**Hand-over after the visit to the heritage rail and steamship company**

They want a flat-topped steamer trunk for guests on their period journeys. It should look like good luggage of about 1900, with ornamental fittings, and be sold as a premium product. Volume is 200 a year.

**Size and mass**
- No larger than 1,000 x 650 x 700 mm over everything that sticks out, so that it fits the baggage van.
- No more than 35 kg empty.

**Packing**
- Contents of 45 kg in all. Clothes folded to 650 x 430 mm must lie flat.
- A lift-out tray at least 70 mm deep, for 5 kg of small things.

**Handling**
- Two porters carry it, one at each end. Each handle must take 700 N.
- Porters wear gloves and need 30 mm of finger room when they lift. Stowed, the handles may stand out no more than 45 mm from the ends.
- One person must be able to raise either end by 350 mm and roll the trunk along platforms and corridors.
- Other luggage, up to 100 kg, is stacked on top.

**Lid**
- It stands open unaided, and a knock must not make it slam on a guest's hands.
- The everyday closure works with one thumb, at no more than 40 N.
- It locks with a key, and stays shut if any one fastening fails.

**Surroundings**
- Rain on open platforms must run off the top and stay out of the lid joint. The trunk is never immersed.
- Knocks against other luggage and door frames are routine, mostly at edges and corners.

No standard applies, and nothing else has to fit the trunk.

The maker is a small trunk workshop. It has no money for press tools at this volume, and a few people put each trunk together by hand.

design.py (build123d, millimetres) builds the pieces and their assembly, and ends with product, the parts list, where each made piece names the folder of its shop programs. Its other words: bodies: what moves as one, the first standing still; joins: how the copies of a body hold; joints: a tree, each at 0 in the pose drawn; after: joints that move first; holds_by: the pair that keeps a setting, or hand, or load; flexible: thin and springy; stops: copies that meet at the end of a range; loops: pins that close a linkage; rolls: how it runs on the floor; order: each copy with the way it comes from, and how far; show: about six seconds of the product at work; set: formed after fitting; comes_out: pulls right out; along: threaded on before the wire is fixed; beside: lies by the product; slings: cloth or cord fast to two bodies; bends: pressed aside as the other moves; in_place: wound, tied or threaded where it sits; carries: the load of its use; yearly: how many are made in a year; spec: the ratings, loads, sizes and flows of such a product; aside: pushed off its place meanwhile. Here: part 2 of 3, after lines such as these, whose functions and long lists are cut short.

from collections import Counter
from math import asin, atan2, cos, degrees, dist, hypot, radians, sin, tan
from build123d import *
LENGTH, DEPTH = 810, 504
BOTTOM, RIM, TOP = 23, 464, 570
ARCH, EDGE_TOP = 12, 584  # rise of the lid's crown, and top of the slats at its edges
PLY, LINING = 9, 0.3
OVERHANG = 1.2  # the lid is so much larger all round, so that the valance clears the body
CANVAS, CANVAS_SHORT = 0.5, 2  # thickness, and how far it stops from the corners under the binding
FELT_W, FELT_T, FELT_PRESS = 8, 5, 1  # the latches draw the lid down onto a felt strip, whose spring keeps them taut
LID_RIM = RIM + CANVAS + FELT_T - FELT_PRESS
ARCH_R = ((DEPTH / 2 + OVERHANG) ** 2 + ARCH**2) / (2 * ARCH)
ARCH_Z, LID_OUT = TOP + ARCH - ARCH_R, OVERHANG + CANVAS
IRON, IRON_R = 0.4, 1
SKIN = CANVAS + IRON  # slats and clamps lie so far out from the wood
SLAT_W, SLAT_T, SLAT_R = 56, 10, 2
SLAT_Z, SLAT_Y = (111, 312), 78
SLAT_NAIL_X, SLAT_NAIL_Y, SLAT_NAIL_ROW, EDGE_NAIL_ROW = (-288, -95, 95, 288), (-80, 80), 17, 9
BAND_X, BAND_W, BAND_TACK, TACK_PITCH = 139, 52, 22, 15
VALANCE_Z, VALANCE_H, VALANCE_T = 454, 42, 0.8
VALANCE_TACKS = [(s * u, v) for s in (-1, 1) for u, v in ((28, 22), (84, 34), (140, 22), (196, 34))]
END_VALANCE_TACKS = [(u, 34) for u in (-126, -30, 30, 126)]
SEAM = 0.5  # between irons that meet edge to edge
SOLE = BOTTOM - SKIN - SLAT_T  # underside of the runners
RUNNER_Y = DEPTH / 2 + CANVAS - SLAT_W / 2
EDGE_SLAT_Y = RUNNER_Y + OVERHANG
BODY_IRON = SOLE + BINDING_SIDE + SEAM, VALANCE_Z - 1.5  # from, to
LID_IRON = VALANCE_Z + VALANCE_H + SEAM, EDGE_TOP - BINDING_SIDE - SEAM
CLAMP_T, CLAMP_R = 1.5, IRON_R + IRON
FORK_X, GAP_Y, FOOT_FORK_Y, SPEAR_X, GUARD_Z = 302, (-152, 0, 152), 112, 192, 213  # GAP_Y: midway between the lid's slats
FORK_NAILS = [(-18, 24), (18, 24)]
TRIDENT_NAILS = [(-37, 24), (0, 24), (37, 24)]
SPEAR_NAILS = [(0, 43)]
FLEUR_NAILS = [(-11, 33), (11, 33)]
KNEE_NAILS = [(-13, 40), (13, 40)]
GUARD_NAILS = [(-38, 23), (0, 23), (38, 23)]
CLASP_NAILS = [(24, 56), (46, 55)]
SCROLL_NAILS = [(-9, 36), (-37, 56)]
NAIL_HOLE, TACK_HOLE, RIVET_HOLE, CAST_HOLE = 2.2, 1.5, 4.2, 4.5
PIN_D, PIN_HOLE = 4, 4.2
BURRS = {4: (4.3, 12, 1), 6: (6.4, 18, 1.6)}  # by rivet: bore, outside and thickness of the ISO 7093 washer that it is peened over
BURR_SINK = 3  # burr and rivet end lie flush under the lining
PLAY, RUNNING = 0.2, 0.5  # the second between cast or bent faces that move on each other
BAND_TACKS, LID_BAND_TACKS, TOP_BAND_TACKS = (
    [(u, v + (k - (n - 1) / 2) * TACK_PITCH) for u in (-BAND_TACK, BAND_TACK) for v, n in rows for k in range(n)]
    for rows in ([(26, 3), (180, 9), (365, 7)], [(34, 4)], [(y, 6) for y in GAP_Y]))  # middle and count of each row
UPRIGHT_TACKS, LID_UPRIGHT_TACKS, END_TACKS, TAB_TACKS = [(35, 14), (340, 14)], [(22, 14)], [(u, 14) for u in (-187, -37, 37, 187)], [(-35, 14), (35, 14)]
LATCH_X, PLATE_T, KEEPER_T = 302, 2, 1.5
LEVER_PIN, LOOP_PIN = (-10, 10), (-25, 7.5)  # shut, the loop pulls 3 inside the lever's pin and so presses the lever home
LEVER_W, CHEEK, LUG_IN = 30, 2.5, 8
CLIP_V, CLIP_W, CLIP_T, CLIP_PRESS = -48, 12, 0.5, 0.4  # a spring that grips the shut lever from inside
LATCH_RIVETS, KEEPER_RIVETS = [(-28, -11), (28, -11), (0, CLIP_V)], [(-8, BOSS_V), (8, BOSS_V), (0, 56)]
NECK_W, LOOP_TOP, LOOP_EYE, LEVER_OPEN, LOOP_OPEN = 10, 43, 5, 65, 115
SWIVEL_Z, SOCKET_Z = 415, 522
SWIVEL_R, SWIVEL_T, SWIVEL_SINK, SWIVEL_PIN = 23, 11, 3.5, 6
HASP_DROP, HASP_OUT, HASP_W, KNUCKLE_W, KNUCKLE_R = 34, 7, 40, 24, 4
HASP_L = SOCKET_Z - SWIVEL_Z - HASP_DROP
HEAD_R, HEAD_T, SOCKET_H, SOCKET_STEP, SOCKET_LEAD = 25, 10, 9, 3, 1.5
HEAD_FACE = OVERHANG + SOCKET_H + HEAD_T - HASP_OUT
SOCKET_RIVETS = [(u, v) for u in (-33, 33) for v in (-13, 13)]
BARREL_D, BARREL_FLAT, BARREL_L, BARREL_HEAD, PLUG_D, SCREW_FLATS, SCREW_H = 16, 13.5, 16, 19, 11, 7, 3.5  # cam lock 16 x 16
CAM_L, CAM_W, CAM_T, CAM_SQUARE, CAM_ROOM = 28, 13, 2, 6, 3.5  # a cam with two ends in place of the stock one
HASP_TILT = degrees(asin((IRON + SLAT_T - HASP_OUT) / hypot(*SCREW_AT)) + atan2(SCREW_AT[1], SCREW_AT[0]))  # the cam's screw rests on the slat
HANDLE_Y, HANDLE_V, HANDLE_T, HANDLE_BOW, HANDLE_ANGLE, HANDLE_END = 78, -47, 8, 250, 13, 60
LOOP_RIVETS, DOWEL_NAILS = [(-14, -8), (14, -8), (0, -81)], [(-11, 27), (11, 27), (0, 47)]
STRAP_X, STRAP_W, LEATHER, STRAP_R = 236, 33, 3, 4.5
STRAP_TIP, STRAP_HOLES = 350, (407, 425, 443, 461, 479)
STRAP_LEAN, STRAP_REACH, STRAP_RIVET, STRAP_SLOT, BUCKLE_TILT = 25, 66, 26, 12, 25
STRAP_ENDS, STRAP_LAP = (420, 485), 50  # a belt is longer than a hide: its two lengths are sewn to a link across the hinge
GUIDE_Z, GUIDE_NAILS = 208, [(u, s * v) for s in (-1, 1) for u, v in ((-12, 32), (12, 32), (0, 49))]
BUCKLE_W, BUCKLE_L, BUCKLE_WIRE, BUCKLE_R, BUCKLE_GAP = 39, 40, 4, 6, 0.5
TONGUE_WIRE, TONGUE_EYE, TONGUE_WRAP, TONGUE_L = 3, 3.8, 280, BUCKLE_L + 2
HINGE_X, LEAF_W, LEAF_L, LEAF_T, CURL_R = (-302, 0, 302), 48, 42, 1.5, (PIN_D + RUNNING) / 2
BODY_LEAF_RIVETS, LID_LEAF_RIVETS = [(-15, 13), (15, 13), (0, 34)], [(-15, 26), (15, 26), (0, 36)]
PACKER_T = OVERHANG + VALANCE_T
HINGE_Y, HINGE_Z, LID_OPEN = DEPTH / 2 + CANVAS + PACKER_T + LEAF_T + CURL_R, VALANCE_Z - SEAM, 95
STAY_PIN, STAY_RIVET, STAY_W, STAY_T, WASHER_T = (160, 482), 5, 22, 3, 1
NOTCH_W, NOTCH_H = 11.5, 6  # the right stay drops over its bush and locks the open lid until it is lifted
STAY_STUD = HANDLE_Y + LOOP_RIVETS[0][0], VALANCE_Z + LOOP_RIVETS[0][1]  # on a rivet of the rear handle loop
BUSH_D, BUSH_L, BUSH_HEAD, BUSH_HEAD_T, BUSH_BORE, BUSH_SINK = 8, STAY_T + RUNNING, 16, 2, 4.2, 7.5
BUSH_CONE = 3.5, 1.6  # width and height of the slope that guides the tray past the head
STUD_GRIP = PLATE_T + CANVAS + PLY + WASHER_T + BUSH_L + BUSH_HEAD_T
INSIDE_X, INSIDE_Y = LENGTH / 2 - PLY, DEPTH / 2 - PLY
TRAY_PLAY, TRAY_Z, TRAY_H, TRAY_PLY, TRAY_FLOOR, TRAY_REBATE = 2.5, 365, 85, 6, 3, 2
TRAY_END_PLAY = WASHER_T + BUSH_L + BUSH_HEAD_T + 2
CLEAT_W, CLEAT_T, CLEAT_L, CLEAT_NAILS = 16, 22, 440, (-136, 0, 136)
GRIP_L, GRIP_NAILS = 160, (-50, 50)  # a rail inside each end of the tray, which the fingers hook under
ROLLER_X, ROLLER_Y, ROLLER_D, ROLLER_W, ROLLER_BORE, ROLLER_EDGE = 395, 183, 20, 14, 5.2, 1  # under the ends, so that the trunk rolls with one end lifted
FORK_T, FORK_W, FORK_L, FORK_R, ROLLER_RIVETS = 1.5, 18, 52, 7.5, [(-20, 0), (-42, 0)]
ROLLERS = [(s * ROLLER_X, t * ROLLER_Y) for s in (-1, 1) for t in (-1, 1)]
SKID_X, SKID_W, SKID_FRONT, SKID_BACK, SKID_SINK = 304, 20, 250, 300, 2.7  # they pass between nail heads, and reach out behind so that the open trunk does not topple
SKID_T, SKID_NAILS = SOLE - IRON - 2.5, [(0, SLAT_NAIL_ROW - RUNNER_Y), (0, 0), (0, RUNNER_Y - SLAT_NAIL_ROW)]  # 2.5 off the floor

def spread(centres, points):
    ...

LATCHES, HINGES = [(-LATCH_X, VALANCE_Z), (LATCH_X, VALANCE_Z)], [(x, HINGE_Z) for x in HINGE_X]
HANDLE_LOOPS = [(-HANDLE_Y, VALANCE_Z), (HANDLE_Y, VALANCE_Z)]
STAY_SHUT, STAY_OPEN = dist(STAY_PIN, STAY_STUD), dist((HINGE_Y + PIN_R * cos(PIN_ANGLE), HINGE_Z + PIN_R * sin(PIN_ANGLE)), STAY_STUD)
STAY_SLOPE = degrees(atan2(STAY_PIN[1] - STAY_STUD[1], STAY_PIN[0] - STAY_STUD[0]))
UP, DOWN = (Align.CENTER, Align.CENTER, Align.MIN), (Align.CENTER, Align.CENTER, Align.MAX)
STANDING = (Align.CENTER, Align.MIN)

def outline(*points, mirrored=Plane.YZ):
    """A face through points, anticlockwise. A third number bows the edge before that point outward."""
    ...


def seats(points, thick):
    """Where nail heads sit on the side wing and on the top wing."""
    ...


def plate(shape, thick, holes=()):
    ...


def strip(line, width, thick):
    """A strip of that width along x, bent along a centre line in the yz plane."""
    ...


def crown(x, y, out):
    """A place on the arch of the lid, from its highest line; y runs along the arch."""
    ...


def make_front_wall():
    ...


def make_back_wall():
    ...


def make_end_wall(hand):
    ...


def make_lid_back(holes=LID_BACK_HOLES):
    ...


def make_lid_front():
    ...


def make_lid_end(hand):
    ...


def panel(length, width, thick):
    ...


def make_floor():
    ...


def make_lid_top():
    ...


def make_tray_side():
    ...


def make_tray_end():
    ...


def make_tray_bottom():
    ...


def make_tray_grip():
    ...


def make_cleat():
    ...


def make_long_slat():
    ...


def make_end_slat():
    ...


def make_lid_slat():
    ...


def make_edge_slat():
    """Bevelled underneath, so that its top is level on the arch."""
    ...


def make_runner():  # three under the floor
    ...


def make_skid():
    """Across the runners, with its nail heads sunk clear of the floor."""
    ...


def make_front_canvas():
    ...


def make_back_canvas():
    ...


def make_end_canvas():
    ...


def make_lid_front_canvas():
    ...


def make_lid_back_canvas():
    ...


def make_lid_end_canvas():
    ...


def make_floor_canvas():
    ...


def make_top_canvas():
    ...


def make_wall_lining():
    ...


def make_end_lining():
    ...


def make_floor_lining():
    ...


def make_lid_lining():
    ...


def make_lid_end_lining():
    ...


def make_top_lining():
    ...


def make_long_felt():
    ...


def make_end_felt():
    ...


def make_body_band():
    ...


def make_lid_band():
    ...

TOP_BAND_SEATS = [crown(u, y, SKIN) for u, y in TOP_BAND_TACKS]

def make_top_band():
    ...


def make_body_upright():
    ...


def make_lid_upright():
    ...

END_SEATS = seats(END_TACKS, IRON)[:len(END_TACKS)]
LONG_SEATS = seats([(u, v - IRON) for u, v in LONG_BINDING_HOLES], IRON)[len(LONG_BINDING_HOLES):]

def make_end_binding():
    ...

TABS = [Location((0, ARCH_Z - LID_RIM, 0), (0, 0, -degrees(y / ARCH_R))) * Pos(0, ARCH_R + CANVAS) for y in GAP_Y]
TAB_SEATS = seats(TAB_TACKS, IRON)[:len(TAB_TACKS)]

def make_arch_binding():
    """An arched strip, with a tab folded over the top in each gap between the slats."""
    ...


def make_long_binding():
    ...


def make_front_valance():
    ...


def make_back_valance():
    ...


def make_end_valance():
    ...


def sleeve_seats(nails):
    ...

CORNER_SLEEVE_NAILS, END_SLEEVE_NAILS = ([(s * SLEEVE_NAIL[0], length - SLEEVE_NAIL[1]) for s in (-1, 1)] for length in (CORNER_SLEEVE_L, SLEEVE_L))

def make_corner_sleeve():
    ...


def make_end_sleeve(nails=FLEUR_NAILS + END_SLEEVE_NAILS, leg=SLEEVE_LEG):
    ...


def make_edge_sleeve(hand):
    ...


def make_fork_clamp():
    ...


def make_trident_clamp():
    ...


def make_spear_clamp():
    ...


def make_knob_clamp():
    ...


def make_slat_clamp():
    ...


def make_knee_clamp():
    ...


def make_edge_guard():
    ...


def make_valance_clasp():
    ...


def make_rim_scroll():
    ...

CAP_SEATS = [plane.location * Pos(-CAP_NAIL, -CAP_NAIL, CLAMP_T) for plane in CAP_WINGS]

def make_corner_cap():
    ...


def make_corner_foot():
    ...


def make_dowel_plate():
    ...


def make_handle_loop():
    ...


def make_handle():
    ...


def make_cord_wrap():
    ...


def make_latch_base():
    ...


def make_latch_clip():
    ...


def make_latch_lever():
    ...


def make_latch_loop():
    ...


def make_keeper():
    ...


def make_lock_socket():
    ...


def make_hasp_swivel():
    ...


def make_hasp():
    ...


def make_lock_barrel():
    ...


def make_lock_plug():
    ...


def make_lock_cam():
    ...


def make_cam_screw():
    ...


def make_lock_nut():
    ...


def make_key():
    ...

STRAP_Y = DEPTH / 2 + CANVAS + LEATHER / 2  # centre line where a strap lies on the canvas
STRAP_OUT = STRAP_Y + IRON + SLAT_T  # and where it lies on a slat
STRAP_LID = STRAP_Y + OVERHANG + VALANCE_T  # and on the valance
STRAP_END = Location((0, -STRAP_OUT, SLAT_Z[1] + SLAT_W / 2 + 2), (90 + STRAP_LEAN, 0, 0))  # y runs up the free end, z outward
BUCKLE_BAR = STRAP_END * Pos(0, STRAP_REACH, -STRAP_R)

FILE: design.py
def make_buckle_strap():
    low, high, half = *SLAT_Z, SLAT_W / 2 + 2
    back, end = [(STRAP_LID, STRAP_ENDS[0]), (STRAP_LID, STRAP_ENDS[0] - STRAP_LAP - 2)], (STRAP_END * Pos(0, STRAP_REACH)).position
    side = [(STRAP_OUT, high + half), (STRAP_OUT, high - half), (STRAP_Y, GUIDE_Z + 26), (STRAP_Y, GUIDE_Z - 26), (STRAP_OUT, low + half), (STRAP_OUT, low - half),
            (STRAP_Y + 1, SOLE - IRON - LEATHER / 2 - 0.5)]
    with BuildPart() as strap:
        with BuildLine(Plane.YZ, mode=Mode.PRIVATE) as line:
            FilletPolyline(*back, *side, *[(-y, z) for y, z in side[::-1]], (end.Y, end.Z), radius=STRAP_R)
            fold = JernArc((end.Y, end.Z), (-sin(radians(STRAP_LEAN)), cos(radians(STRAP_LEAN))), STRAP_R, -180 - STRAP_LEAN)
            drop = (STRAP_R * (1 + cos(radians(STRAP_LEAN))) - LEATHER - PLAY) / sin(radians(STRAP_LEAN))
            tail = (STRAP_END * Pos(0, STRAP_RIVET - 8, -LEATHER - PLAY)).position
            FilletPolyline(fold @ 1, fold @ 1 + (fold % 1) * drop, (tail.Y, tail.Z), radius=STRAP_R)
        add(strip(line.line, STRAP_W, LEATHER))
        with BuildLine(mode=Mode.PRIVATE) as slot:
            add(fold)
            Line(fold @ 0, fold @ 0 - (fold % 0) * STRAP_SLOT)
            Line(fold @ 1, fold @ 1 + (fold % 1) * 8)
        add(strip(slot.line, TONGUE_WIRE + 1, LEATHER + PLAY), mode=Mode.SUBTRACT)
        with Locations(STRAP_END):
            with Locations((-8, STRAP_RIVET, LEATHER), (8, STRAP_RIVET, LEATHER)):
                Hole(1.6, 3 * LEATHER)
    return strap.part


def make_lid_strap():
    def lying(y, out):
        return tuple((Pos(0, 0, TOP + ARCH) * crown(0, y, out + LEATHER / 2)).position)[1:]

    edge = EDGE_TOP + LEATHER / 2 + 2
    half = [(STRAP_LID, edge), (EDGE_SLAT_Y - SLAT_W / 2 - 1, edge - 1.5), lying(GAP_Y[2] + 22, CANVAS), lying(GAP_Y[2] - 22, CANVAS),
            lying(SLAT_Y + SLAT_W / 2 + 1, SKIN + SLAT_T), lying(SLAT_Y - SLAT_W / 2 - 1, SKIN + SLAT_T)]
    with BuildPart() as strap:
        with BuildLine(Plane.YZ, mode=Mode.PRIVATE) as line:
            FilletPolyline((STRAP_LID, STRAP_ENDS[1]), *half, lying(0, 4), *[(-y, z) for y, z in half[::-1]], (-STRAP_LID, STRAP_TIP), radius=STRAP_R)
        add(strip(line.line, STRAP_W, LEATHER))
        chamfer(strap.edges().filter_by(Axis.Y).group_by(Axis.Z)[0], 11)
        with Locations(*[Location((0, -STRAP_LID - LEATHER, z), (90, 0, 0)) for z in STRAP_HOLES]):
            Hole(1.75, 2 * LEATHER)
    return strap.part


def make_strap_link():
    return panel(STRAP_W, STRAP_ENDS[1] - STRAP_ENDS[0] + 2 * STRAP_LAP, LEATHER)


def make_strap_guide():
    half = [(58, LEATHER / 2), (22.5, LEATHER / 2), (17, 1.5 * LEATHER)]
    with BuildPart() as guide:
        with BuildLine(Plane.YZ, mode=Mode.PRIVATE) as line:
            FilletPolyline(*half, *[(-y, z) for y, z in half[::-1]], radius=STRAP_R)
        add(strip(line.line, 44, LEATHER))
        with BuildSketch():
            Rectangle(33, 60)
            with GridLocations(0, 74, 1, 2):
                Circle(20.5)
        extrude(amount=3 * LEATHER, mode=Mode.INTERSECT)
        with Locations(*GUIDE_NAILS):
            Hole(NAIL_HOLE / 2)
    return guide.part


def wire(line, diameter):
    path = line.wires()[0]
    with BuildPart() as bent:
        with BuildSketch(Plane(path @ 0, z_dir=path % 0)):
            Circle(diameter / 2)
        sweep(path=path)
    return bent.part


def make_buckle():
    half = [(BUCKLE_GAP / 2, 0), (BUCKLE_W / 2, 0), (BUCKLE_W / 2, -BUCKLE_L)]
    with BuildLine() as line:
        FilletPolyline(*half, *[(-x, y) for x, y in half[::-1]], radius=BUCKLE_R)
    return wire(line.line, BUCKLE_WIRE)


def make_buckle_tongue():
    """It lies behind the hanging frame, and so on its outer face once the buckle is swung up to take the strap."""
    with BuildLine(Plane.YZ) as line:
        Line((-TONGUE_L, -TONGUE_EYE), (0, -TONGUE_EYE))
        CenterArc((0, 0), TONGUE_EYE, -90, TONGUE_WRAP)
    return wire(line.line, TONGUE_WIRE)


# Hinges, stays and rollers
LEAF = outline((0, 4.2), (LEAF_W / 2, 4.2), (LEAF_W / 2, 26), (0, LEAF_L, 4.5))

KNUCKLES, KNUCKLE_L = [(-LEAF_W / 2, 0), (RUNNING, 0)], LEAF_W / 4 - RUNNING


def make_hinge_leaf(rivets):
    with BuildPart() as leaf:
        add(plate(LEAF, LEAF_T, [(*p, RIVET_HOLE) for p in rivets]))
        with BuildSketch(Plane.XZ) as knuckles:
            with Locations(*KNUCKLES):
                Rectangle(KNUCKLE_L, LEAF_T, align=(Align.MIN, Align.MIN))
        extrude(amount=-5)
        revolve(knuckles.sketch, Axis((0, 0, LEAF_T + CURL_R), (-1, 0, 0)), 270)
    return leaf.part


def make_hinge_packer():
    """Its tongues lie under the knuckles, which the open lid presses toward the wall."""
    with BuildSketch() as shape:
        add(LEAF)
        with Locations(*spread(KNUCKLES, [(0, SEAM)])):
            Rectangle(KNUCKLE_L, 5, align=(Align.MIN, Align.MIN))
    return plate(shape.sketch, PACKER_T, [(*p, RIVET_HOLE) for p in BODY_LEAF_RIVETS])


def make_stay(locking=False):
    notch = NOTCH_W / 2 - STAY_OPEN - BUSH_D / 2
    with BuildPart() as stay:
        with BuildSketch():
            SlotCenterPoint((-STAY_OPEN / 2, 0), (0, 0), STAY_W)
            if locking:
                with Locations((notch, NOTCH_H)):
                    Circle(NOTCH_W / 2 + (STAY_W - BUSH_D) / 2)
                    Circle(NOTCH_W / 2, mode=Mode.SUBTRACT)
                    Rectangle(NOTCH_W, NOTCH_H, align=(Align.CENTER, Align.MAX), mode=Mode.SUBTRACT)
            SlotCenterPoint(((-STAY_OPEN + PLAY - STAY_SHUT + 3) / 2, 0), (3 - STAY_SHUT, 0), BUSH_D + 2 * PLAY, mode=Mode.SUBTRACT)
            Circle((STAY_RIVET + PLAY) / 2, mode=Mode.SUBTRACT)
        extrude(amount=STAY_T / 2, both=True)
    return stay.part


def make_stay_bush():
    top, rim = BUSH_L + BUSH_HEAD_T, BUSH_HEAD / 2
    with BuildPart() as bush:
        with BuildSketch(Plane.XZ):
            Polygon((0, 0), (BUSH_D / 2, 0), (BUSH_D / 2, BUSH_L), (rim, BUSH_L), (rim, top - BUSH_CONE[1]), (rim - BUSH_CONE[0], top), (0, top), align=None)
        revolve(axis=Axis.Z)
        with Locations((0, 0, top)):
            CounterSinkHole(BUSH_BORE / 2, BUSH_SINK / 2, counter_sink_angle=90)
    return bush.part


AXLE_DROP = BOTTOM - SKIN - ROLLER_D / 2


def make_roller_fork():
    """A channel with the roller at its outer end."""
    with BuildPart() as fork:
        with BuildSketch(Plane.YZ.offset(FORK_R)):
            RectangleRounded(FORK_W, 40, 2 * FORK_T, align=STANDING)
            with Locations((0, FORK_T)):
                RectangleRounded(FORK_W - 2 * FORK_T, 40, FORK_T, align=STANDING, mode=Mode.SUBTRACT)
        extrude(amount=-FORK_R - FORK_L)
        with BuildSketch(Plane.XZ):
            add(outline((-FORK_L, 0), (FORK_R, 0), (FORK_R, AXLE_DROP), (0, AXLE_DROP + FORK_R, FORK_R * (1 - cos(radians(45)))), (-FORK_L, 8), mirrored=None))
            with Locations((0, AXLE_DROP)):
                Circle(ROLLER_BORE / 2, mode=Mode.SUBTRACT)
        extrude(amount=FORK_W, both=True, mode=Mode.INTERSECT)
        with Locations(*ROLLER_RIVETS):
            Hole(RIVET_HOLE / 2)
    return fork.part


def make_roller():
    with BuildPart() as roller:
        Cylinder(ROLLER_D / 2, ROLLER_W)
        chamfer(roller.edges().filter_by(GeomType.CIRCLE), ROLLER_EDGE)
        Hole(ROLLER_BORE / 2)
    return roller.part


# Bought fasteners. Their heads bear on z = 0.
def dome(diameter, height):
    return outline((0, 0), (diameter / 2, 0), (0, height, hypot(diameter / 2, height) / 2 * tan(atan2(height, diameter / 2) / 2)), mirrored=None)


def make_nail(diameter, length, head, height, grip=None):
    """grip: what it is driven through, against an iron that clinches the point back into the wood."""
    with BuildPart() as nail:
        with BuildSketch(Plane.XZ):
            add(dome(head, height))
            if grip:
                Rectangle(diameter / 2, grip, align=(Align.MIN, Align.MAX))
            else:
                Polygon((0, 0), (0, -length), (diameter / 2, 1.5 * diameter - length), (diameter / 2, 0), align=None)
        revolve(axis=Axis.Z)
        if grip:
            with BuildSketch(Plane.XZ):
                Polygon((0, -grip), (length - grip, diameter / 2 - grip), (0, diameter - grip), align=None)
            extrude(amount=0.4 * diameter, both=True)
    return nail.part


def make_wall_rivet(diameter, fitting):
    """Through a fitting of that thickness and the wall, and peened flat over its burr."""
    grip, through = fitting + CANVAS + PLY - BURR_SINK + BURRS[diameter][2], fitting + CANVAS + PLY
    with BuildPart() as rivet:
        with BuildSketch(Plane.XZ):
            add(dome(1.75 * diameter, 0.6 * diameter))
            Polygon((0, 0), (0, -through), (0.75 * diameter, -through), (0.75 * diameter, -grip), (diameter / 2, -grip), (diameter / 2, 0), align=None)
        revolve(axis=Axis.Z)
    return rivet.part


def make_rivet(diameter, grip):
    with BuildPart() as rivet:
        with BuildSketch(Plane.XZ):
            add(dome(1.75 * diameter, 0.6 * diameter))
            Rectangle(diameter / 2, grip / 2, align=(Align.MIN, Align.MAX))
        revolve(axis=Axis.Z)
        mirror(about=Plane.XY.offset(-grip / 2))
    return rivet.part


def make_stud_rivet():
    """Countersunk in the stay's bush, and set with a round head on the handle loop."""
    with BuildPart() as rivet:
        with BuildSketch(Plane.XZ):
            add(dome(1.75 * PIN_D, 0.6 * PIN_D))
            Polygon((0, 0), (0, -STUD_GRIP), (BUSH_SINK / 2, -STUD_GRIP), (PIN_D / 2, (BUSH_SINK - PIN_D) / 2 - STUD_GRIP), (PIN_D / 2, 0), align=None)
        revolve(axis=Axis.Z)
    return rivet.part


def make_washer(bore, outside, thick):
    with BuildPart() as washer:
        Cylinder(outside / 2, thick, align=UP)
        Hole(bore / 2)
    return washer.part

# Places. Sides are 0 front, 1 right, 2 back, 3 left. On a side, x runs to the right, y up and z outward.
SIDES, LONG, ENDS, PAIR = range(4), (0, 2), (1, 3), (-1, 1)


def on(side, u, z, out=0):
    return Rot(Z=90 * side) * Location((u, -(DEPTH, LENGTH)[side % 2] / 2 - out, z), (90, 0, 0))


def under(side, u, z, out):
    return on(side, u, z, out) * Rot(Z=180)


def upright(z, out):
    """The four upright edges, with x upward."""
    return [on(s, -(LENGTH, DEPTH)[s % 2] / 2 - out, z, out) * Rot(Z=90) for s in SIDES]


def arch(side, u, up, out):
    """On the arched edge of an end of the lid."""
    return on(side, 0, ARCH_Z, out) * Rot(Z=-degrees(u / ARCH_R)) * Pos(0, ARCH_R + up)


def below(x, y, z):
    return Location((x, y, z), (180, 0, 0))


def each(places, spots):
    return [place * spot for place in places for spot in spots]


def at(points, height):
    return [Pos(u, v, height) for u, v in points]


def across(x, y, z):
    return Location((x, y, z), (0, 90, 0))


def turned(thick):
    """A flat piece laid the other way round."""
    return Location((0, 0, thick), (0, 180, 0))


def proud(place):
    """How far a place lies outside the wood of the box."""
    x, y, z = place.position
    return max(abs(x) - LENGTH / 2, abs(y) - DEPTH / 2, BOTTOM - z, hypot(y, z - ARCH_Z) - ARCH_R)


APEX = Pos(0, 0, TOP + ARCH)
SLAT_NAILS = [at([(u, s * SLAT_NAIL_ROW) for u in row for s in PAIR], SLAT_T) for row in (SLAT_NAIL_X, SLAT_NAIL_Y)]
LATCH_AT = [on(0, x, z, CANVAS) for x, z in LATCHES]
SWIVEL_AT = on(0, 0, SWIVEL_Z, CANVAS)

HASP_AT = SWIVEL_AT * Location((0, -HASP_DROP, HASP_OUT), (-HASP_TILT, 0, 0))
LOCK_AT = HASP_AT * Pos(0, -HASP_L, HEAD_FACE)
CAM_AT = LOCK_AT * Pos(0, 0, -BARREL_L - PLAY)
STRAPS = [Pos(s * STRAP_X, 0) for s in PAIR]
BUCKLE_AT = [Location((strap * BUCKLE_BAR).position, (90 - BUCKLE_TILT, 0, 0)) for strap in STRAPS]
HANDLE_AT = [on(s, 0, VALANCE_Z + HANDLE_V, CANVAS) * Rot(Z=90) for s in ENDS]
STAY_X = INSIDE_X - WASHER_T - BUSH_L / 2
STUDS = [Location((s * INSIDE_X, *STAY_STUD), (0, -90 * s, 0)) for s in PAIR]

BODY = {
    "Floor": [below(0, 0, BOTTOM)],
    "Right wall": [on(1, 0, BOTTOM)],
    "Left wall": [on(3, 0, BOTTOM)],
    "Front wall": [on(0, 0, BOTTOM)],
    "Back wall": [on(2, 0, BOTTOM)],
    "Front canvas": [on(0, 0, RIM)],
    "Back canvas": [on(2, 0, RIM)],
    "End canvas": [on(s, 0, RIM) for s in ENDS],
    "Floor canvas": [below(0, 0, BOTTOM)],
    "Body band": [on(s, t * BAND_X, BODY_IRON[0], CANVAS) for s in LONG for t in PAIR],
    "Body upright": upright(BODY_IRON[0], CANVAS),
    "End binding": [under(s, 0, BOTTOM - CANVAS, CANVAS) for s in ENDS],
    "Runner": [below(0, y, BOTTOM - SKIN) for y in (0, -RUNNER_Y, RUNNER_Y)],
    "Long binding": [under(s, 0, SOLE, CANVAS) for s in LONG],
    "Long slat": [on(s, 0, z, SKIN) for s in LONG for z in SLAT_Z],
    "End slat": [on(s, 0, z, SKIN) for s in ENDS for z in SLAT_Z],
    "Corner sleeve": each([p for z in SLAT_Z for p in upright(z, SKIN + SLAT_T)], [Rot(), Rot(X=90) * Rot(Y=180)]),
    "End sleeve": [under(s, 0, SOLE, CANVAS) for s in ENDS],
    "Right sleeve": [under(s, -RUNNER_Y, SOLE, CANVAS) for s in ENDS],
    "Left sleeve": [under(s, RUNNER_Y, SOLE, CANVAS) for s in ENDS],
    "Knee clamp": [p for z in SLAT_Z for p in upright(z, SKIN + SLAT_T + IRON)],
    "Edge guard": upright(GUARD_Z, SKIN),
    "Rim scroll": upright(BODY_IRON[1], SKIN),
    "Corner foot": [under(s, -(LENGTH, DEPTH)[s % 2] / 2 - SKIN, SOLE - IRON, SKIN) for s in SIDES],
    "Slat clamp": [under(s, 0, SOLE - IRON, SKIN) for s in ENDS],
    "Knob clamp": [under(s, t * SPEAR_X, SOLE - IRON, SKIN) for s in LONG for t in PAIR],
    "Fork clamp": [under(s, t * FOOT_FORK_Y, BOTTOM - SKIN, SKIN) for s in ENDS for t in PAIR],
    "Skid": [below(s * SKID_X, 0, SOLE - IRON) for s in PAIR],
    "Roller fork": [below(x, y, BOTTOM - SKIN) * Rot(Z=180 * (x < 0)) for x, y in ROLLERS],
    "Handle": HANDLE_AT,
    "Handle loop": [on(s, y, z, CANVAS) for s in ENDS for y, z in HANDLE_LOOPS],
    "Cord wrap": HANDLE_AT,
    "Latch base": LATCH_AT,
    "Latch clip": [p * Location((0, CLIP_V, PLATE_T), (0, 0, 90)) for p in LATCH_AT],
    "Hinge packer": [under(2, x, z, CANVAS) for x, z in HINGES],
    "Body leaf": [under(2, x, z, CANVAS + PACKER_T) for x, z in HINGES],
    "Cleat": [on(s, 0, TRAY_Z - CLEAT_W / 2, -PLY) for s in ENDS],
    "End lining": [on(1, 0, BOTTOM + PLY, -PLY - LINING), on(3, 0, BOTTOM + PLY, -PLY) * turned(0)],
    "Wall lining": [on(s, 0, BOTTOM + PLY, -PLY) * turned(0) for s in LONG],
    "Floor lining": [Pos(0, 0, BOTTOM + PLY + LINING)],
    "Buckle strap": STRAPS,
    "Strap link": [strap * Location((0, STRAP_LID + LEATHER / 2, sum(STRAP_ENDS) / 2), (90, 0, 0)) for strap in STRAPS],
    "Strap guide": [on(side, s * STRAP_X, GUIDE_Z, CANVAS) * Rot(Z=90) for side in LONG for s in PAIR],
}
LID = {
    "Lid top": [APEX],
    "Lid right": [on(1, 0, LID_RIM, OVERHANG)],
    "Lid left": [on(3, 0, LID_RIM, OVERHANG)],
    "Lid front": [on(0, 0, LID_RIM, OVERHANG)],
    "Lid back": [on(2, 0, LID_RIM, OVERHANG)],
    "Lid front canvas": [on(0, 0, LID_RIM, OVERHANG)],
    "Lid back canvas": [on(2, 0, LID_RIM, OVERHANG)],
    "Lid end canvas": [on(1, 0, LID_RIM, OVERHANG), on(3, 0, LID_RIM, OVERHANG) * turned(CANVAS)],
    "Top canvas": [APEX],
    "Top band": [APEX * Pos(s * BAND_X, 0) for s in PAIR],
    "Lid band": [on(s, t * BAND_X, LID_IRON[0], LID_OUT) for s in LONG for t in PAIR],
    "Lid upright": upright(LID_IRON[0], LID_OUT),
    "Arch binding": [on(s, 0, LID_RIM, LID_OUT) for s in ENDS],
    "Lid slat": [APEX * crown(0, s * SLAT_Y, SKIN) for s in PAIR],
    "Edge slat": [Rot(Z=90 * s) * Pos(0, EDGE_SLAT_Y, EDGE_TOP) for s in LONG],
    "Long binding": [on(s, 0, EDGE_TOP, LID_OUT) for s in LONG],
    "End sleeve": [arch(s, t * SLAT_Y, SKIN + SLAT_T, LID_OUT) for s in ENDS for t in PAIR],
    "Right sleeve": [on(s, EDGE_SLAT_Y, EDGE_TOP, LID_OUT) for s in ENDS],
    "Left sleeve": [on(s, -EDGE_SLAT_Y, EDGE_TOP, LID_OUT) for s in ENDS],
    "Front valance": [on(0, 0, VALANCE_Z, LID_OUT)],
    "Back valance": [on(2, 0, VALANCE_Z, LID_OUT)],
    "End valance": [on(1, 0, VALANCE_Z, LID_OUT), on(3, 0, VALANCE_Z, LID_OUT) * turned(VALANCE_T)],
    "Valance clasp": upright(VALANCE_Z, LID_OUT + VALANCE_T),
    "Corner cap": [on(s, (LENGTH, DEPTH)[s % 2] / 2 + LID_OUT + IRON, EDGE_TOP + IRON, LID_OUT + IRON) for s in SIDES],
    "Slat clamp": [arch(s, t * SLAT_Y, SKIN + SLAT_T + IRON, LID_OUT + IRON) for s in ENDS for t in PAIR],
    "Knob clamp": [on(2, s * SPEAR_X, EDGE_TOP + IRON, LID_OUT + IRON) for s in PAIR],
    "Spear clamp": [on(0, s * SPEAR_X, EDGE_TOP + IRON, LID_OUT + IRON) for s in PAIR],
    "Trident clamp": [on(s, 0, EDGE_TOP + IRON, LID_OUT + IRON) for s in LONG],
    "Fork clamp": [on(s, t * FORK_X, EDGE_TOP + IRON, LID_OUT + IRON) for s in LONG for t in PAIR]
    + [arch(s, y, SKIN, LID_OUT + IRON) for s in ENDS for y in GAP_Y],
    "Dowel plate": [on(s, y, z, LID_OUT + VALANCE_T) for s in ENDS for y, z in HANDLE_LOOPS],
    "Keeper": LATCH_AT,
    "Lock socket": [on(0, 0, SOCKET_Z, LID_OUT)],
    "Lid leaf": [on(2, x, z, CANVAS + PACKER_T) for x, z in HINGES],
    "Lid end lining": [on(1, 0, LID_RIM, OVERHANG - PLY - LINING), on(3, 0, LID_RIM, OVERHANG - PLY) * turned(0)],
    "Top lining": [APEX],
    "Lid lining": [on(s, 0, LID_RIM, OVERHANG - PLY) * turned(0) for s in LONG],
    "Long felt": [on(s, 0, LID_RIM, OVERHANG - PLY + FELT_W / 2) * Rot(X=-90) for s in LONG],
    "End felt": [on(s, 0, LID_RIM, OVERHANG - PLY + FELT_W / 2) * Rot(X=-90) for s in ENDS],
    "Lid strap": STRAPS,
    "Strap guide": [APEX * crown(s * STRAP_X, y, CANVAS) * Rot(Z=90) for s in PAIR for y in GAP_Y[::2]],
}
TRAY = {
    "Tray bottom": [below(0, 0, TRAY_Z)],
    "Tray end": [on(s, 0, TRAY_Z, -PLY - TRAY_END_PLAY) for s in ENDS],
    "Tray side": [on(s, 0, TRAY_Z, -PLY - TRAY_PLAY) for s in LONG],
    "Tray grip": [on(s, 0, TRAY_Z + TRAY_H - CLEAT_W / 2, -PLY - TRAY_END_PLAY - TRAY_PLY) for s in ENDS],
}

# Each fitting's fasteners, and where their heads sit on it
FASTENERS = {
    "Tack": {"Body band": at(BAND_TACKS, IRON), "Lid band": at(LID_BAND_TACKS, IRON), "Top band": TOP_BAND_SEATS,
             "End binding": END_SEATS, "Arch binding": each(TABS, TAB_SEATS),
             "Body upright": seats(UPRIGHT_TACKS, IRON), "Lid upright": seats(LID_UPRIGHT_TACKS, IRON),
             "Front valance": at(VALANCE_TACKS, VALANCE_T), "Back valance": at(VALANCE_TACKS, VALANCE_T)},
    "Slat nail": {"Long slat": SLAT_NAILS[0], "End slat": SLAT_NAILS[1], "Lid slat": SLAT_NAILS[0], "Edge slat": at([(x, -EDGE_NAIL_ROW) for x in SLAT_NAIL_X], 0),
                  "Corner sleeve": sleeve_seats(CORNER_SLEEVE_NAILS), "End sleeve": sleeve_seats(END_SLEEVE_NAILS)},
    "Clamp nail": {"Corner cap": CAP_SEATS, "Corner foot": CAP_SEATS, "Dowel plate": at(DOWEL_NAILS, CLAMP_T),
                   **{kind: seats(nails, CLAMP_T) for kind, nails in (
                       ("Knee clamp", KNEE_NAILS), ("Edge guard", GUARD_NAILS), ("Rim scroll", SCROLL_NAILS), ("Valance clasp", CLASP_NAILS),
                       ("Slat clamp", FLEUR_NAILS), ("Knob clamp", SPEAR_NAILS), ("Spear clamp", SPEAR_NAILS), ("Fork clamp", FORK_NAILS),
                       ("Trident clamp", TRIDENT_NAILS))}},
    "Leather nail": {"Strap guide": at(GUIDE_NAILS, LEATHER)},
    "Skid nail": {"Skid": at(SKID_NAILS, SKID_T - SKID_SINK)},
    "Cleat nail": {"Cleat": at([(u, 0) for u in CLEAT_NAILS], PLY + CANVAS), "Tray grip": at([(u, 0) for u in GRIP_NAILS], TRAY_PLY)},
    "Rivet": {"Handle loop": at(LOOP_RIVETS, PLATE_T), "Latch base": at(LATCH_RIVETS[:2], PLATE_T), "Lock socket": at(SOCKET_RIVETS, PLATE_T)},
    "Clip rivet": {"Latch clip": [Pos(0, 0, CLIP_T)]},
    "Valance rivet": {"Lid leaf": at(LID_LEAF_RIVETS, LEAF_T), "Keeper": at(KEEPER_RIVETS, PACKER_T + KEEPER_T)},
    "Hinge rivet": {"Hinge packer": at(BODY_LEAF_RIVETS, PACKER_T + LEAF_T)},
    "Roller rivet": {"Roller fork": at(ROLLER_RIVETS, FORK_T)},
    "Strap rivet": {"Buckle strap": [STRAP_END * Pos(u, STRAP_RIVET, LEATHER / 2) for u in (-8, 8)]},
}
WALL_RIVETS = {"Rivet": PLATE_T, "Clip rivet": PLATE_T + CLIP_T, "Valance rivet": VALANCE_T + LEAF_T, "Hinge rivet": PACKER_T + LEAF_T, "Roller rivet": IRON + FORK_T}
SWIVEL_GRIP = SWIVEL_T - SWIVEL_SINK + PLAY
for part in (BODY, LID, TRAY):
    for fastener, fittings in FASTENERS.items():
        part[fastener] = [p for kind, spots in fittings.items() for p in each(part.get(kind, []), spots)]
    part["Long nail"] = [p for p in part["Clamp nail"] if proud(p) > SLAT_T]  # where a clamp lies on a slat
    part["Clamp nail"] = [p for p in part["Clamp nail"] if proud(p) <= SLAT_T]
    part["Rivet"] = [p for p in part["Rivet"] if dist((p.position.Y, p.position.Z), STAY_STUD) > 1]
    part["Burr"] = [p * Pos(0, 0, BURR_SINK - PLY - CANVAS - fitting) * turned(0) for kind, fitting in WALL_RIVETS.items() for p in part[kind]]
BODY["Slat nail"] += (each(BODY["Long binding"], LONG_SEATS) + each(BODY["Runner"][:1], SLAT_NAILS[0])
                      + [below(x, s * (RUNNER_Y - SLAT_NAIL_ROW), SOLE) for x in SLAT_NAIL_X for s in PAIR])
LID["Tack"] += [on(s, u, VALANCE_Z + v, LID_OUT + VALANCE_T) for s in ENDS for u, v in END_VALANCE_TACKS]
BODY |= {
    "Axle": [Location((x, y - FORK_W / 2, ROLLER_D / 2), (90, 0, 0)) for x, y in ROLLERS],
    "Swivel rivet": [SWIVEL_AT * Pos(0, 0, SWIVEL_GRIP)],
    "Swivel burr": [on(0, 0, SWIVEL_Z, BURR_SINK - PLY) * turned(0)],
    "Stud burr": STUDS,
    "Stay bush": each(STUDS, [Pos(0, 0, WASHER_T)]),
    "Stud rivet": [on(2 - s, s * STAY_STUD[0], STAY_STUD[1], CANVAS + PLATE_T) for s in PAIR],
    "Key": [Location((0, DEPTH / 2 + 8, 0), (0, 0, 90))],
    "Hinge pin": [across((LEAF_W + RUNNING) / 2 - x, HINGE_Y, HINGE_Z) for x in HINGE_X],
    "Lever pin": each(LATCH_AT, [Location((s * LEVER_W / 2, *LEVER_PIN), (0, 90 * s, 0)) for s in PAIR]),
}
LID |= {
    "Stay washer": [Location((s * (INSIDE_X + OVERHANG - k * WASHER_T), *STAY_PIN), (0, -90 * s, 0)) for k in (0, 1) for s in PAIR],
    "Stay rivet": [on(2 - s, s * STAY_PIN[0], STAY_PIN[1], LID_OUT + VALANCE_T) for s in PAIR],
}
PLACES = {
    "body": BODY,
    "lid": LID,
    "tray": TRAY,
    "swivel": {"Hasp swivel": [SWIVEL_AT], "Hasp pin": [SWIVEL_AT * across(HASP_W / 2, -HASP_DROP, HASP_OUT)]},
    "hasp": {"Hasp": [HASP_AT], "Lock barrel": [LOCK_AT], "Lock nut": [LOCK_AT * Pos(0, 0, -HEAD_T)]},
    "plug": {"Lock plug": [LOCK_AT], "Lock cam": [CAM_AT], "Cam screw": [CAM_AT * Pos(0, 0, -CAM_T)]},
    **{f"lever {k}": {"Latch lever": [p], "Loop pin": [p * across(LEVER_W / 2, *LOOP_PIN)]} for k, p in enumerate(LATCH_AT, 1)},
    **{f"loop {k}": {"Latch loop": [p]} for k, p in enumerate(LATCH_AT, 1)},
    **{f"stay {k}": {kind: [Location((s * STAY_X, *STAY_PIN), (STAY_SLOPE, 0, 0)) * Plane.YZ.location]} for k, s, kind in ((1, -1, "Stay"), (2, 1, "Locking stay"))},
    **{f"buckle {k}": {"Buckle": [p]} for k, p in enumerate(BUCKLE_AT, 1)},
    **{f"tongue {k}": {"Buckle tongue": [p]} for k, p in enumerate(BUCKLE_AT, 1)},
    **{f"roller {k}": {"Roller": [Location((x, y, ROLLER_D / 2), (90, 0, 0))]} for k, (x, y) in enumerate(ROLLERS, 1)},
}
count = Counter()
COPIES = [(body, kind, count.update([kind]) or f"{kind}-{count[kind]}", place) for body, part in PLACES.items() for kind in part for place in part[kind]]

# Diameter, length, head, its height, and grip. The clinched nails run 3 to 5 past the inside of the wall
NAILS = {"Tack": (1.2, 14, 3.2, 0.8, PLY + SKIN), "Clamp nail": (1.8, 16, 5.5, 1.6, PLY + SKIN + CLAMP_T), "Long nail": (1.8, 26, 5.5, 1.6, PLY + SLAT_T + IRON + CLAMP_T),
         "Leather nail": (1.8, 16, 9, 2, PLY + CANVAS + LEATHER), "Slat nail": (2, 25, 9, 1.5, PLY + SLAT_T + CANVAS), "Cleat nail": (1.6, 25, 3.8, 0.7),
         "Skid nail": (2, 30, 9, 1.5, PLY + SLAT_T + SKIN + SKID_T - SKID_SINK)}
RIVETS = {"Strap rivet": (3, 2 * LEATHER + PLAY),
          # Pivots are set against a shim, so that they stay free.
          "Axle": (5, FORK_W), "Hinge pin": (PIN_D, LEAF_W + RUNNING), "Lever pin": (PIN_D, LEVER_W / 2 - LUG_IN), "Loop pin": (PIN_D, LEVER_W), "Hasp pin": (PIN_D, HASP_W),
          "Stay rivet": (STAY_RIVET, VALANCE_T + LID_OUT + PLY + WASHER_T + BUSH_L)}

def copies(kind, shape):
    return [place * shape for _, k, _, place in COPIES if k == kind]


if __name__ == "__main__":
    assembly = Compound(children=[
        *copies("Floor", make_floor()),  # Floor
        *copies("Right wall", make_end_wall(1)),  # Right wall
        *copies("Left wall", make_end_wall(-1)),  # Left wall
        *copies("Front wall", make_front_wall()),  # Front wall
        *copies("Back wall", make_back_wall()),  # Back wall
        *copies("Front canvas", make_front_canvas()),  # Front canvas
        *copies("Back canvas", make_back_canvas()),  # Back canvas
        *copies("End canvas", make_end_canvas()),  # End canvas
        *copies("Floor canvas", make_floor_canvas()),  # Floor canvas
        *copies("Top canvas", make_top_canvas()),  # Top canvas
        *copies("Arch binding", make_arch_binding()),  # Arch binding
        *copies("Edge slat", make_edge_slat()),  # Edge slat
        *copies("Body band", make_body_band()),  # Body band
        *copies("Body upright", make_body_upright()),  # Body upright

        *copies("End binding", make_end_binding()),  # End binding
        *copies("Runner", make_runner()),  # Runner
        *copies("Skid", make_skid()),  # Skid
        *copies("Long binding", make_long_binding()),  # Long binding
        *copies("Long slat", make_long_slat()),  # Long slat
        *copies("End slat", make_end_slat()),  # End slat
        *copies("Corner sleeve", make_corner_sleeve()),  # Corner sleeve
        *copies("End sleeve", make_end_sleeve()),  # End sleeve
        *copies("Knee clamp", make_knee_clamp()),  # Knee clamp
        *copies("Edge guard", make_edge_guard()),  # Edge guard
        *copies("Rim scroll", make_rim_scroll()),  # Rim scroll
        *copies("Corner foot", make_corner_foot()),  # Corner foot
        *copies("Slat clamp", make_slat_clamp()),  # Slat clamp
        *copies("Knob clamp", make_knob_clamp()),  # Knob clamp
        *copies("Fork clamp", make_fork_clamp()),  # Fork clamp
        *copies("Roller fork", make_roller_fork()),  # Roller fork
        *copies("Handle", make_handle()),  # Handle
        *copies("Handle loop", make_handle_loop()),  # Handle loop
        *copies("Cord wrap", make_cord_wrap()),  # Cord wrap
        *copies("Latch base", make_latch_base()),  # Latch base
        *copies("Latch clip", make_latch_clip()),  # Latch clip
        *copies("Hinge packer", make_hinge_packer()),  # Hinge packer
        *copies("Body leaf", make_hinge_leaf(BODY_LEAF_RIVETS)),  # Body leaf
        *copies("Lid leaf", make_hinge_leaf(LID_LEAF_RIVETS)),  # Lid leaf
        *copies("Cleat", make_cleat()),  # Cleat
        *copies("End lining", make_end_lining()),  # End lining
        *copies("Wall lining", make_wall_lining()),  # Wall lining
        *copies("Floor lining", make_floor_lining()),  # Floor lining
        *copies("Buckle strap", make_buckle_strap()),  # Buckle strap
        *copies("Lid strap", make_lid_strap()),  # Lid strap
        *copies("Strap link", make_strap_link()),  # Strap link
        *copies("Strap guide", make_strap_guide()),  # Strap guide
        *copies("Buckle", make_buckle()),  # Buckle
        *copies("Buckle tongue", make_buckle_tongue()),  # Buckle tongue
        *copies("Tack", make_nail(*NAILS["Tack"])),  # Tack
        *copies("Slat nail", make_nail(*NAILS["Slat nail"])),  # Slat nail
        *copies("Clamp nail", make_nail(*NAILS["Clamp nail"])),  # Clamp nail
        *copies("Long nail", make_nail(*NAILS["Long nail"])),  # Long nail
        *copies("Leather nail", make_nail(*NAILS["Leather nail"])),  # Leather nail
        *copies("Cleat nail", make_nail(*NAILS["Cleat nail"])),  # Cleat nail
        *copies("Skid nail", make_nail(*NAILS["Skid nail"])),  # Skid nail
        *copies("Rivet", make_wall_rivet(PIN_D, WALL_RIVETS["Rivet"])),  # Rivet
        *copies("Clip rivet", make_wall_rivet(PIN_D, WALL_RIVETS["Clip rivet"])),  # Clip rivet
        *copies("Valance rivet", make_wall_rivet(PIN_D, WALL_RIVETS["Valance rivet"])),  # Valance rivet
        *copies("Hinge rivet", make_wall_rivet(PIN_D, WALL_RIVETS["Hinge rivet"])),  # Hinge rivet
        *copies("Roller rivet", make_wall_rivet(PIN_D, WALL_RIVETS["Roller rivet"])),  # Roller rivet
        *copies("Burr", make_washer(*BURRS[PIN_D])),  # Burr
        *copies("Stud burr", make_washer(*BURRS[PIN_D])),  # Stud burr
        *copies("Swivel burr", make_washer(*BURRS[SWIVEL_PIN])),  # Swivel burr
        *copies("Strap rivet", make_rivet(*RIVETS["Strap rivet"])),  # Strap rivet
        *copies("Axle", make_rivet(*RIVETS["Axle"])),  # Axle
        *copies("Swivel rivet", make_wall_rivet(SWIVEL_PIN, SWIVEL_GRIP)),  # Swivel rivet
        *copies("Stay bush", make_stay_bush()),  # Stay bush
        *copies("Stud rivet", make_stud_rivet()),  # Stud rivet
        *copies("Hinge pin", make_rivet(*RIVETS["Hinge pin"])),  # Hinge pin
        *copies("Lever pin", make_rivet(*RIVETS["Lever pin"])),  # Lever pin
        *copies("Lid top", make_lid_top()),  # Lid top
        *copies("Lid right", make_lid_end(1)),  # Lid right
        *copies("Lid left", make_lid_end(-1)),  # Lid left
        *copies("Lid front", make_lid_front()),  # Lid front
        *copies("Lid back", make_lid_back()),  # Lid back
        *copies("Lid front canvas", make_lid_front_canvas()),  # Lid front canvas
        *copies("Lid back canvas", make_lid_back_canvas()),  # Lid back canvas
        *copies("Lid end canvas", make_lid_end_canvas()),  # Lid end canvas
        *copies("Top band", make_top_band()),  # Top band
        *copies("Lid band", make_lid_band()),  # Lid band
        *copies("Lid upright", make_lid_upright()),  # Lid upright
        *copies("Lid slat", make_lid_slat()),  # Lid slat
        *copies("Right sleeve", make_edge_sleeve(1)),  # Right sleeve
        *copies("Left sleeve", make_edge_sleeve(-1)),  # Left sleeve
        *copies("Front valance", make_front_valance()),  # Front valance
        *copies("Back valance", make_back_valance()),  # Back valance
        *copies("End valance", make_end_valance()),  # End valance
        *copies("Valance clasp", make_valance_clasp()),  # Valance clasp
        *copies("Corner cap", make_corner_cap()),  # Corner cap
        *copies("Spear clamp", make_spear_clamp()),  # Spear clamp
        *copies("Trident clamp", make_trident_clamp()),  # Trident clamp
        *copies("Dowel plate", make_dowel_plate()),  # Dowel plate
        *copies("Keeper", make_keeper()),  # Keeper
        *copies("Lock socket", make_lock_socket()),  # Lock socket
        *copies("Lid end lining", make_lid_end_lining()),  # Lid end lining
        *copies("Top lining", make_top_lining()),  # Top lining
        *copies("Lid lining", make_lid_lining()),  # Lid lining
        *copies("Long felt", make_long_felt()),  # Long felt
        *copies("End felt", make_end_felt()),  # End felt
        *copies("Stay washer", make_washer(5.3, 10, WASHER_T)),  # Stay washer
        *copies("Stay rivet", make_rivet(*RIVETS["Stay rivet"])),  # Stay rivet
        *copies("Tray bottom", make_tray_bottom()),  # Tray bottom
        *copies("Tray end", make_tray_end()),  # Tray end
        *copies("Tray side", make_tray_side()),  # Tray side
        *copies("Tray grip", make_tray_grip()),  # Tray grip
        *copies("Key", make_key()),  # Key
        *copies("Hasp swivel", make_hasp_swivel()),  # Hasp swivel
        *copies("Hasp pin", make_rivet(*RIVETS["Hasp pin"])),  # Hasp pin
        *copies("Hasp", make_hasp()),  # Hasp
        *copies("Lock barrel", make_lock_barrel()),  # Lock barrel
        *copies("Lock nut", make_lock_nut()),  # Lock nut
        *copies("Lock cam", make_lock_cam()),  # Lock cam
        *copies("Cam screw", make_cam_screw()),  # Cam screw
        *copies("Lock plug", make_lock_plug()),  # Lock plug
        *copies("Latch lever", make_latch_lever()),  # Latch lever
        *copies("Loop pin", make_rivet(*RIVETS["Loop pin"])),  # Loop pin
        *copies("Latch loop", make_latch_loop()),  # Latch loop
        *copies("Stay", make_stay()),  # Stay
        *copies("Locking stay", make_stay(True)),  # Locking stay
        *copies("Roller", make_roller()),  # Roller
    ])


def names(body, *kinds):
    return [name for b, kind, name, _ in COPIES if b == body and (kind in kinds or not kinds)]


def steps(body, *kinds):
    """Each kind goes on from outside, one step for each direction."""
    ways = {}
    for kind in kinds:
        for name, place in zip(names(body, kind), PLACES[body][kind]):
            way = (place * Pos(WAYS.get(name, WAYS.get(kind, (0, 0, 1))))).position - place.position
            ways.setdefault((kind, *[round(c, 4) for c in way]), []).append(name)
    return [{"put": put, "from": way, "travel": 60} for (_, *way), put in ways.items()]


def between(body, first, last):
    kinds = list(PLACES[body])
    return kinds[kinds.index(first):kinds.index(last) + 1]


def hinge(name, base, place, axis, **more):
    return {"name": name, "type": "hinge", "on": base, "moves": name, "at": place.position, "axis": axis, **more}


def made(material, finish, *kinds):
    return {kind: {"folder": kind.lower().replace(" ", "_"), "material": material, "finish": finish} for kind in kinds}


BLACK, HIDE = "#3d3a3c paint", "#c07548 leather"
ANGLES = ["Body upright", "Lid upright", "End binding", "Arch binding", "Long binding", "Fork clamp", "Spear clamp", "Trident clamp"]
SLEEVES, CAPS = ["Corner sleeve", "End sleeve", "Right sleeve", "Left sleeve"], ["Corner cap", "Corner foot"]
BUMPERS = ["Knee clamp", "Slat clamp", "Knob clamp", "Edge guard", "Rim scroll", "Valance clasp"]
WAYS = {**dict.fromkeys(ANGLES + BUMPERS + ["Front canvas", "Back canvas", "End canvas"], (0, 1, 1)), **dict.fromkeys(SLEEVES, (0, 1, 0)), **dict.fromkeys(CAPS, (1, 1, 1)),
        **dict.fromkeys(["Lid end canvas-2", "End valance-2", "Lock nut", "Lock cam", "Cam screw", "Stud rivet", "Cleat", "Tray grip",
                         "End lining-1", "Lid end lining-1", "Top lining", "Long felt", "End felt"], (0, 0, -1)), **dict.fromkeys(["Lid front", "Lid back"], (0, -1, 4))}
CAM_LOCK = "cam lock 16 x 16 without cam, key free at both ends of its turn"
BOXES = [["Floor-1", "Right wall-1", "Left wall-1", "Front wall-1", "Back wall-1"], ["Lid top-1", "Lid right-1", "Lid left-1", "Lid front-1", "Lid back-1"],
         ["Tray bottom-1", "Tray end-1", "Tray end-2", "Tray side-1", "Tray side-2"]]
COVERS = [["Floor canvas-1", "End canvas-1", "End canvas-2", "Front canvas-1", "Back canvas-1"],
          ["Top canvas-1", "Lid end canvas-1", "Lid end canvas-2", "Lid front canvas-1", "Lid back canvas-1"]]
LININGS = [["Floor lining-1", "End lining-1", "End lining-2", "Wall lining-1", "Wall lining-2"],
           ["Top lining-1", "Lid end lining-1", "Lid end lining-2", "Lid lining-1", "Lid lining-2"]]
FELTS = ["End felt-1", "End felt-2", "Long felt-1", "Long felt-2"]
STAYS = ["Stay-1", "Locking stay-1"]
RIVET_METALS = {"Hasp pin": {"material": "stainless steel 304", "finish": "stainless steel"}}  # plain steel would rust away in the nickelled brass
TWO, FOUR = (1, 2), (1, 2, 3, 4)


def latches(lever, loop=None):
    """Both latches. Unless it is swung away, the loop leans on its keeper."""
    v, w = (q - p for p, q in zip(LEVER_PIN, LOOP_PIN))
    lean = degrees(asin((w * cos(radians(lever)) - v * sin(radians(lever)) - w) / (LOOP_TOP - LOOP_PIN[0])))
    return {f"{joint} {k}": turn for k in TWO for joint, turn in (("lever", lever), ("loop", loop or lever - lean))}


UNLATCHED = latches(LEVER_OPEN, LOOP_OPEN)
LID_UP = dict.fromkeys(names("lid"), [0, 0, 2 * RIM])

product = {
    "name": "Steamer trunk",
    "yearly": 200,
    "pieces": {
        **made("plywood", "pine", *between("body", "Floor", "Back wall"), *between("lid", "Lid top", "Lid back"), "Tray bottom"),
        **made("pine", "pine", "Cleat", "Tray end", "Tray side", "Tray grip"),
        **made("oak", "#96603f stained oak", "Long slat", "End slat", "Lid slat", "Edge slat", "Runner", "Skid"),
        **made("fabric", "#c49a5a paint", *[kind for kind in count if kind.endswith("canvas")]),
        **made("card", "#e3d7bc paper", *[kind for kind in count if kind.endswith("lining")]),
        **made("felt", "#4a4038 felt", "Long felt", "End felt"),
        **made("leather", HIDE, "Handle", "Buckle strap", "Lid strap", "Strap link", "Strap guide"),
        **made("steel DC01", BLACK, *ANGLES, *SLEEVES, "Body band", "Lid band", "Top band", "Front valance", "Back valance", "End valance", "Hinge packer", "Stay", "Locking stay"),
        **made("structural steel S355", BLACK, "Body leaf", "Lid leaf", "Roller fork"),
        **made("structural steel S355", "zinc steel", "Lock cam"),
        "Latch clip": {"folder": "latch_clip", "material": "spring steel", "finish": "blackened steel", "flexible": True},
        **made("cast steel", BLACK, *BUMPERS, *CAPS, "Handle loop", "Dowel plate", "Latch base", "Latch lever", "Latch loop", "Keeper"),
        **made("brass CC754S", "#8f7b4a antique brass", "Lock socket"),
        **made("brass CC754S", "#9a9c92 dull nickel", "Hasp swivel", "Hasp"),
        **made("structural steel S355", "blackened steel", "Buckle", "Buckle tongue"),
        **made("free-cutting steel 11SMnPb30", "zinc steel", "Stay bush"),
        **made("free-cutting steel 11SMnPb30", "blackened steel", "Roller"),
        **{kind: {"bought": f"{'clinch ' * bool(grip)}nail {d} x {length}, domed head {head}", "material": "mild steel wire", "finish": "blackened steel", "set": bool(grip)}
           for kind, (d, length, head, _, *grip) in NAILS.items()},
        **{kind: {"bought": f"round head solid rivet {size}", "material": "mild steel wire", "finish": "blackened steel", "set": True}
           for kind, size in (dict.fromkeys(WALL_RIVETS, "4 x 14") | {"Hinge rivet": "4 x 16", "Swivel rivet": "6 x 20"}).items()},
        **{kind: {"bought": f"large or penny washer ISO7093 M{d}, {BURRS[d][1]} x {BURRS[d][2]}, zinc steel", "material": "mild steel", "finish": "zinc steel"}
           for kind, d in (("Burr", PIN_D), ("Stud burr", PIN_D), ("Swivel burr", SWIVEL_PIN))},
        **{kind: {"bought": f"RIVET {d}x{grip:g}", **RIVET_METALS.get(kind, {"finish": "blackened steel"})} for kind, (d, grip) in RIVETS.items()},
        "Stud rivet": {"bought": "countersunk solid rivet 4 x 24", "material": "mild steel wire", "finish": "blackened steel", "set": True},
        "Stay washer": {"bought": "ISO7089 M5"},
        "Cord wrap": {"bought": "jute cord 5 mm, 2.5 m", "material": "jute cord", "finish": "#c9a072 jute", "grams": 25},
        "Lock barrel": {"bought": CAM_LOCK, "material": "brass", "finish": "#77766a dull nickel", "grams": 12},
        "Lock plug": {"bought": CAM_LOCK, "material": "brass", "finish": "brass", "grams": 14},
        "Cam screw": {"bought": CAM_LOCK, "material": "steel", "finish": "zinc steel", "grams": 2},
        "Lock nut": {"bought": CAM_LOCK, "material": "brass", "finish": "brass", "grams": 2},  # nut and screw go on their threads, which are left out
        "Key": {"bought": "key for cam lock", "material": "brass", "finish": "brass", "grams": 7},
    },
    "bodies": {body: names(body) for body in PLACES},
    "joins": [
        *[[box[i], box[j], "glue"] for box in BOXES for i, j in ((0, 1), (0, 2), (0, 3), (0, 4), (1, 3), (1, 4), (2, 3), (2, 4))],
        *[[skin, board, "glue"] for skins in (COVERS, LININGS) for cover, box in zip(skins, BOXES) for skin, board in zip(cover, box)],
        *[[felt, board, "glue"] for felt, board in zip(FELTS, BOXES[1][1:])],
        *[[f"Cleat-{k}", BOXES[0][k], "glue"] for k in TWO],
        *[[f"Tray grip-{k}", f"Tray end-{k}", "glue"] for k in TWO],
        *[[f"Cord wrap-{k}", f"Handle-{k}", "tie"] for k in TWO],
        *[[f"Strap link-{k}", f"{length} strap-{k}", "sew"] for k in TWO for length in ("Buckle", "Lid")],
        *[[rivet, burr, "stake"] for body in ("body", "lid") for rivet, burr in zip([name for kind in WALL_RIVETS for name in names(body, kind)], names(body, "Burr"))],
        ["Swivel rivet-1", "Swivel burr-1", "stake"],
    ],
    "slings": [[f"Strap link-{k}", "body", "lid"] for k in TWO],
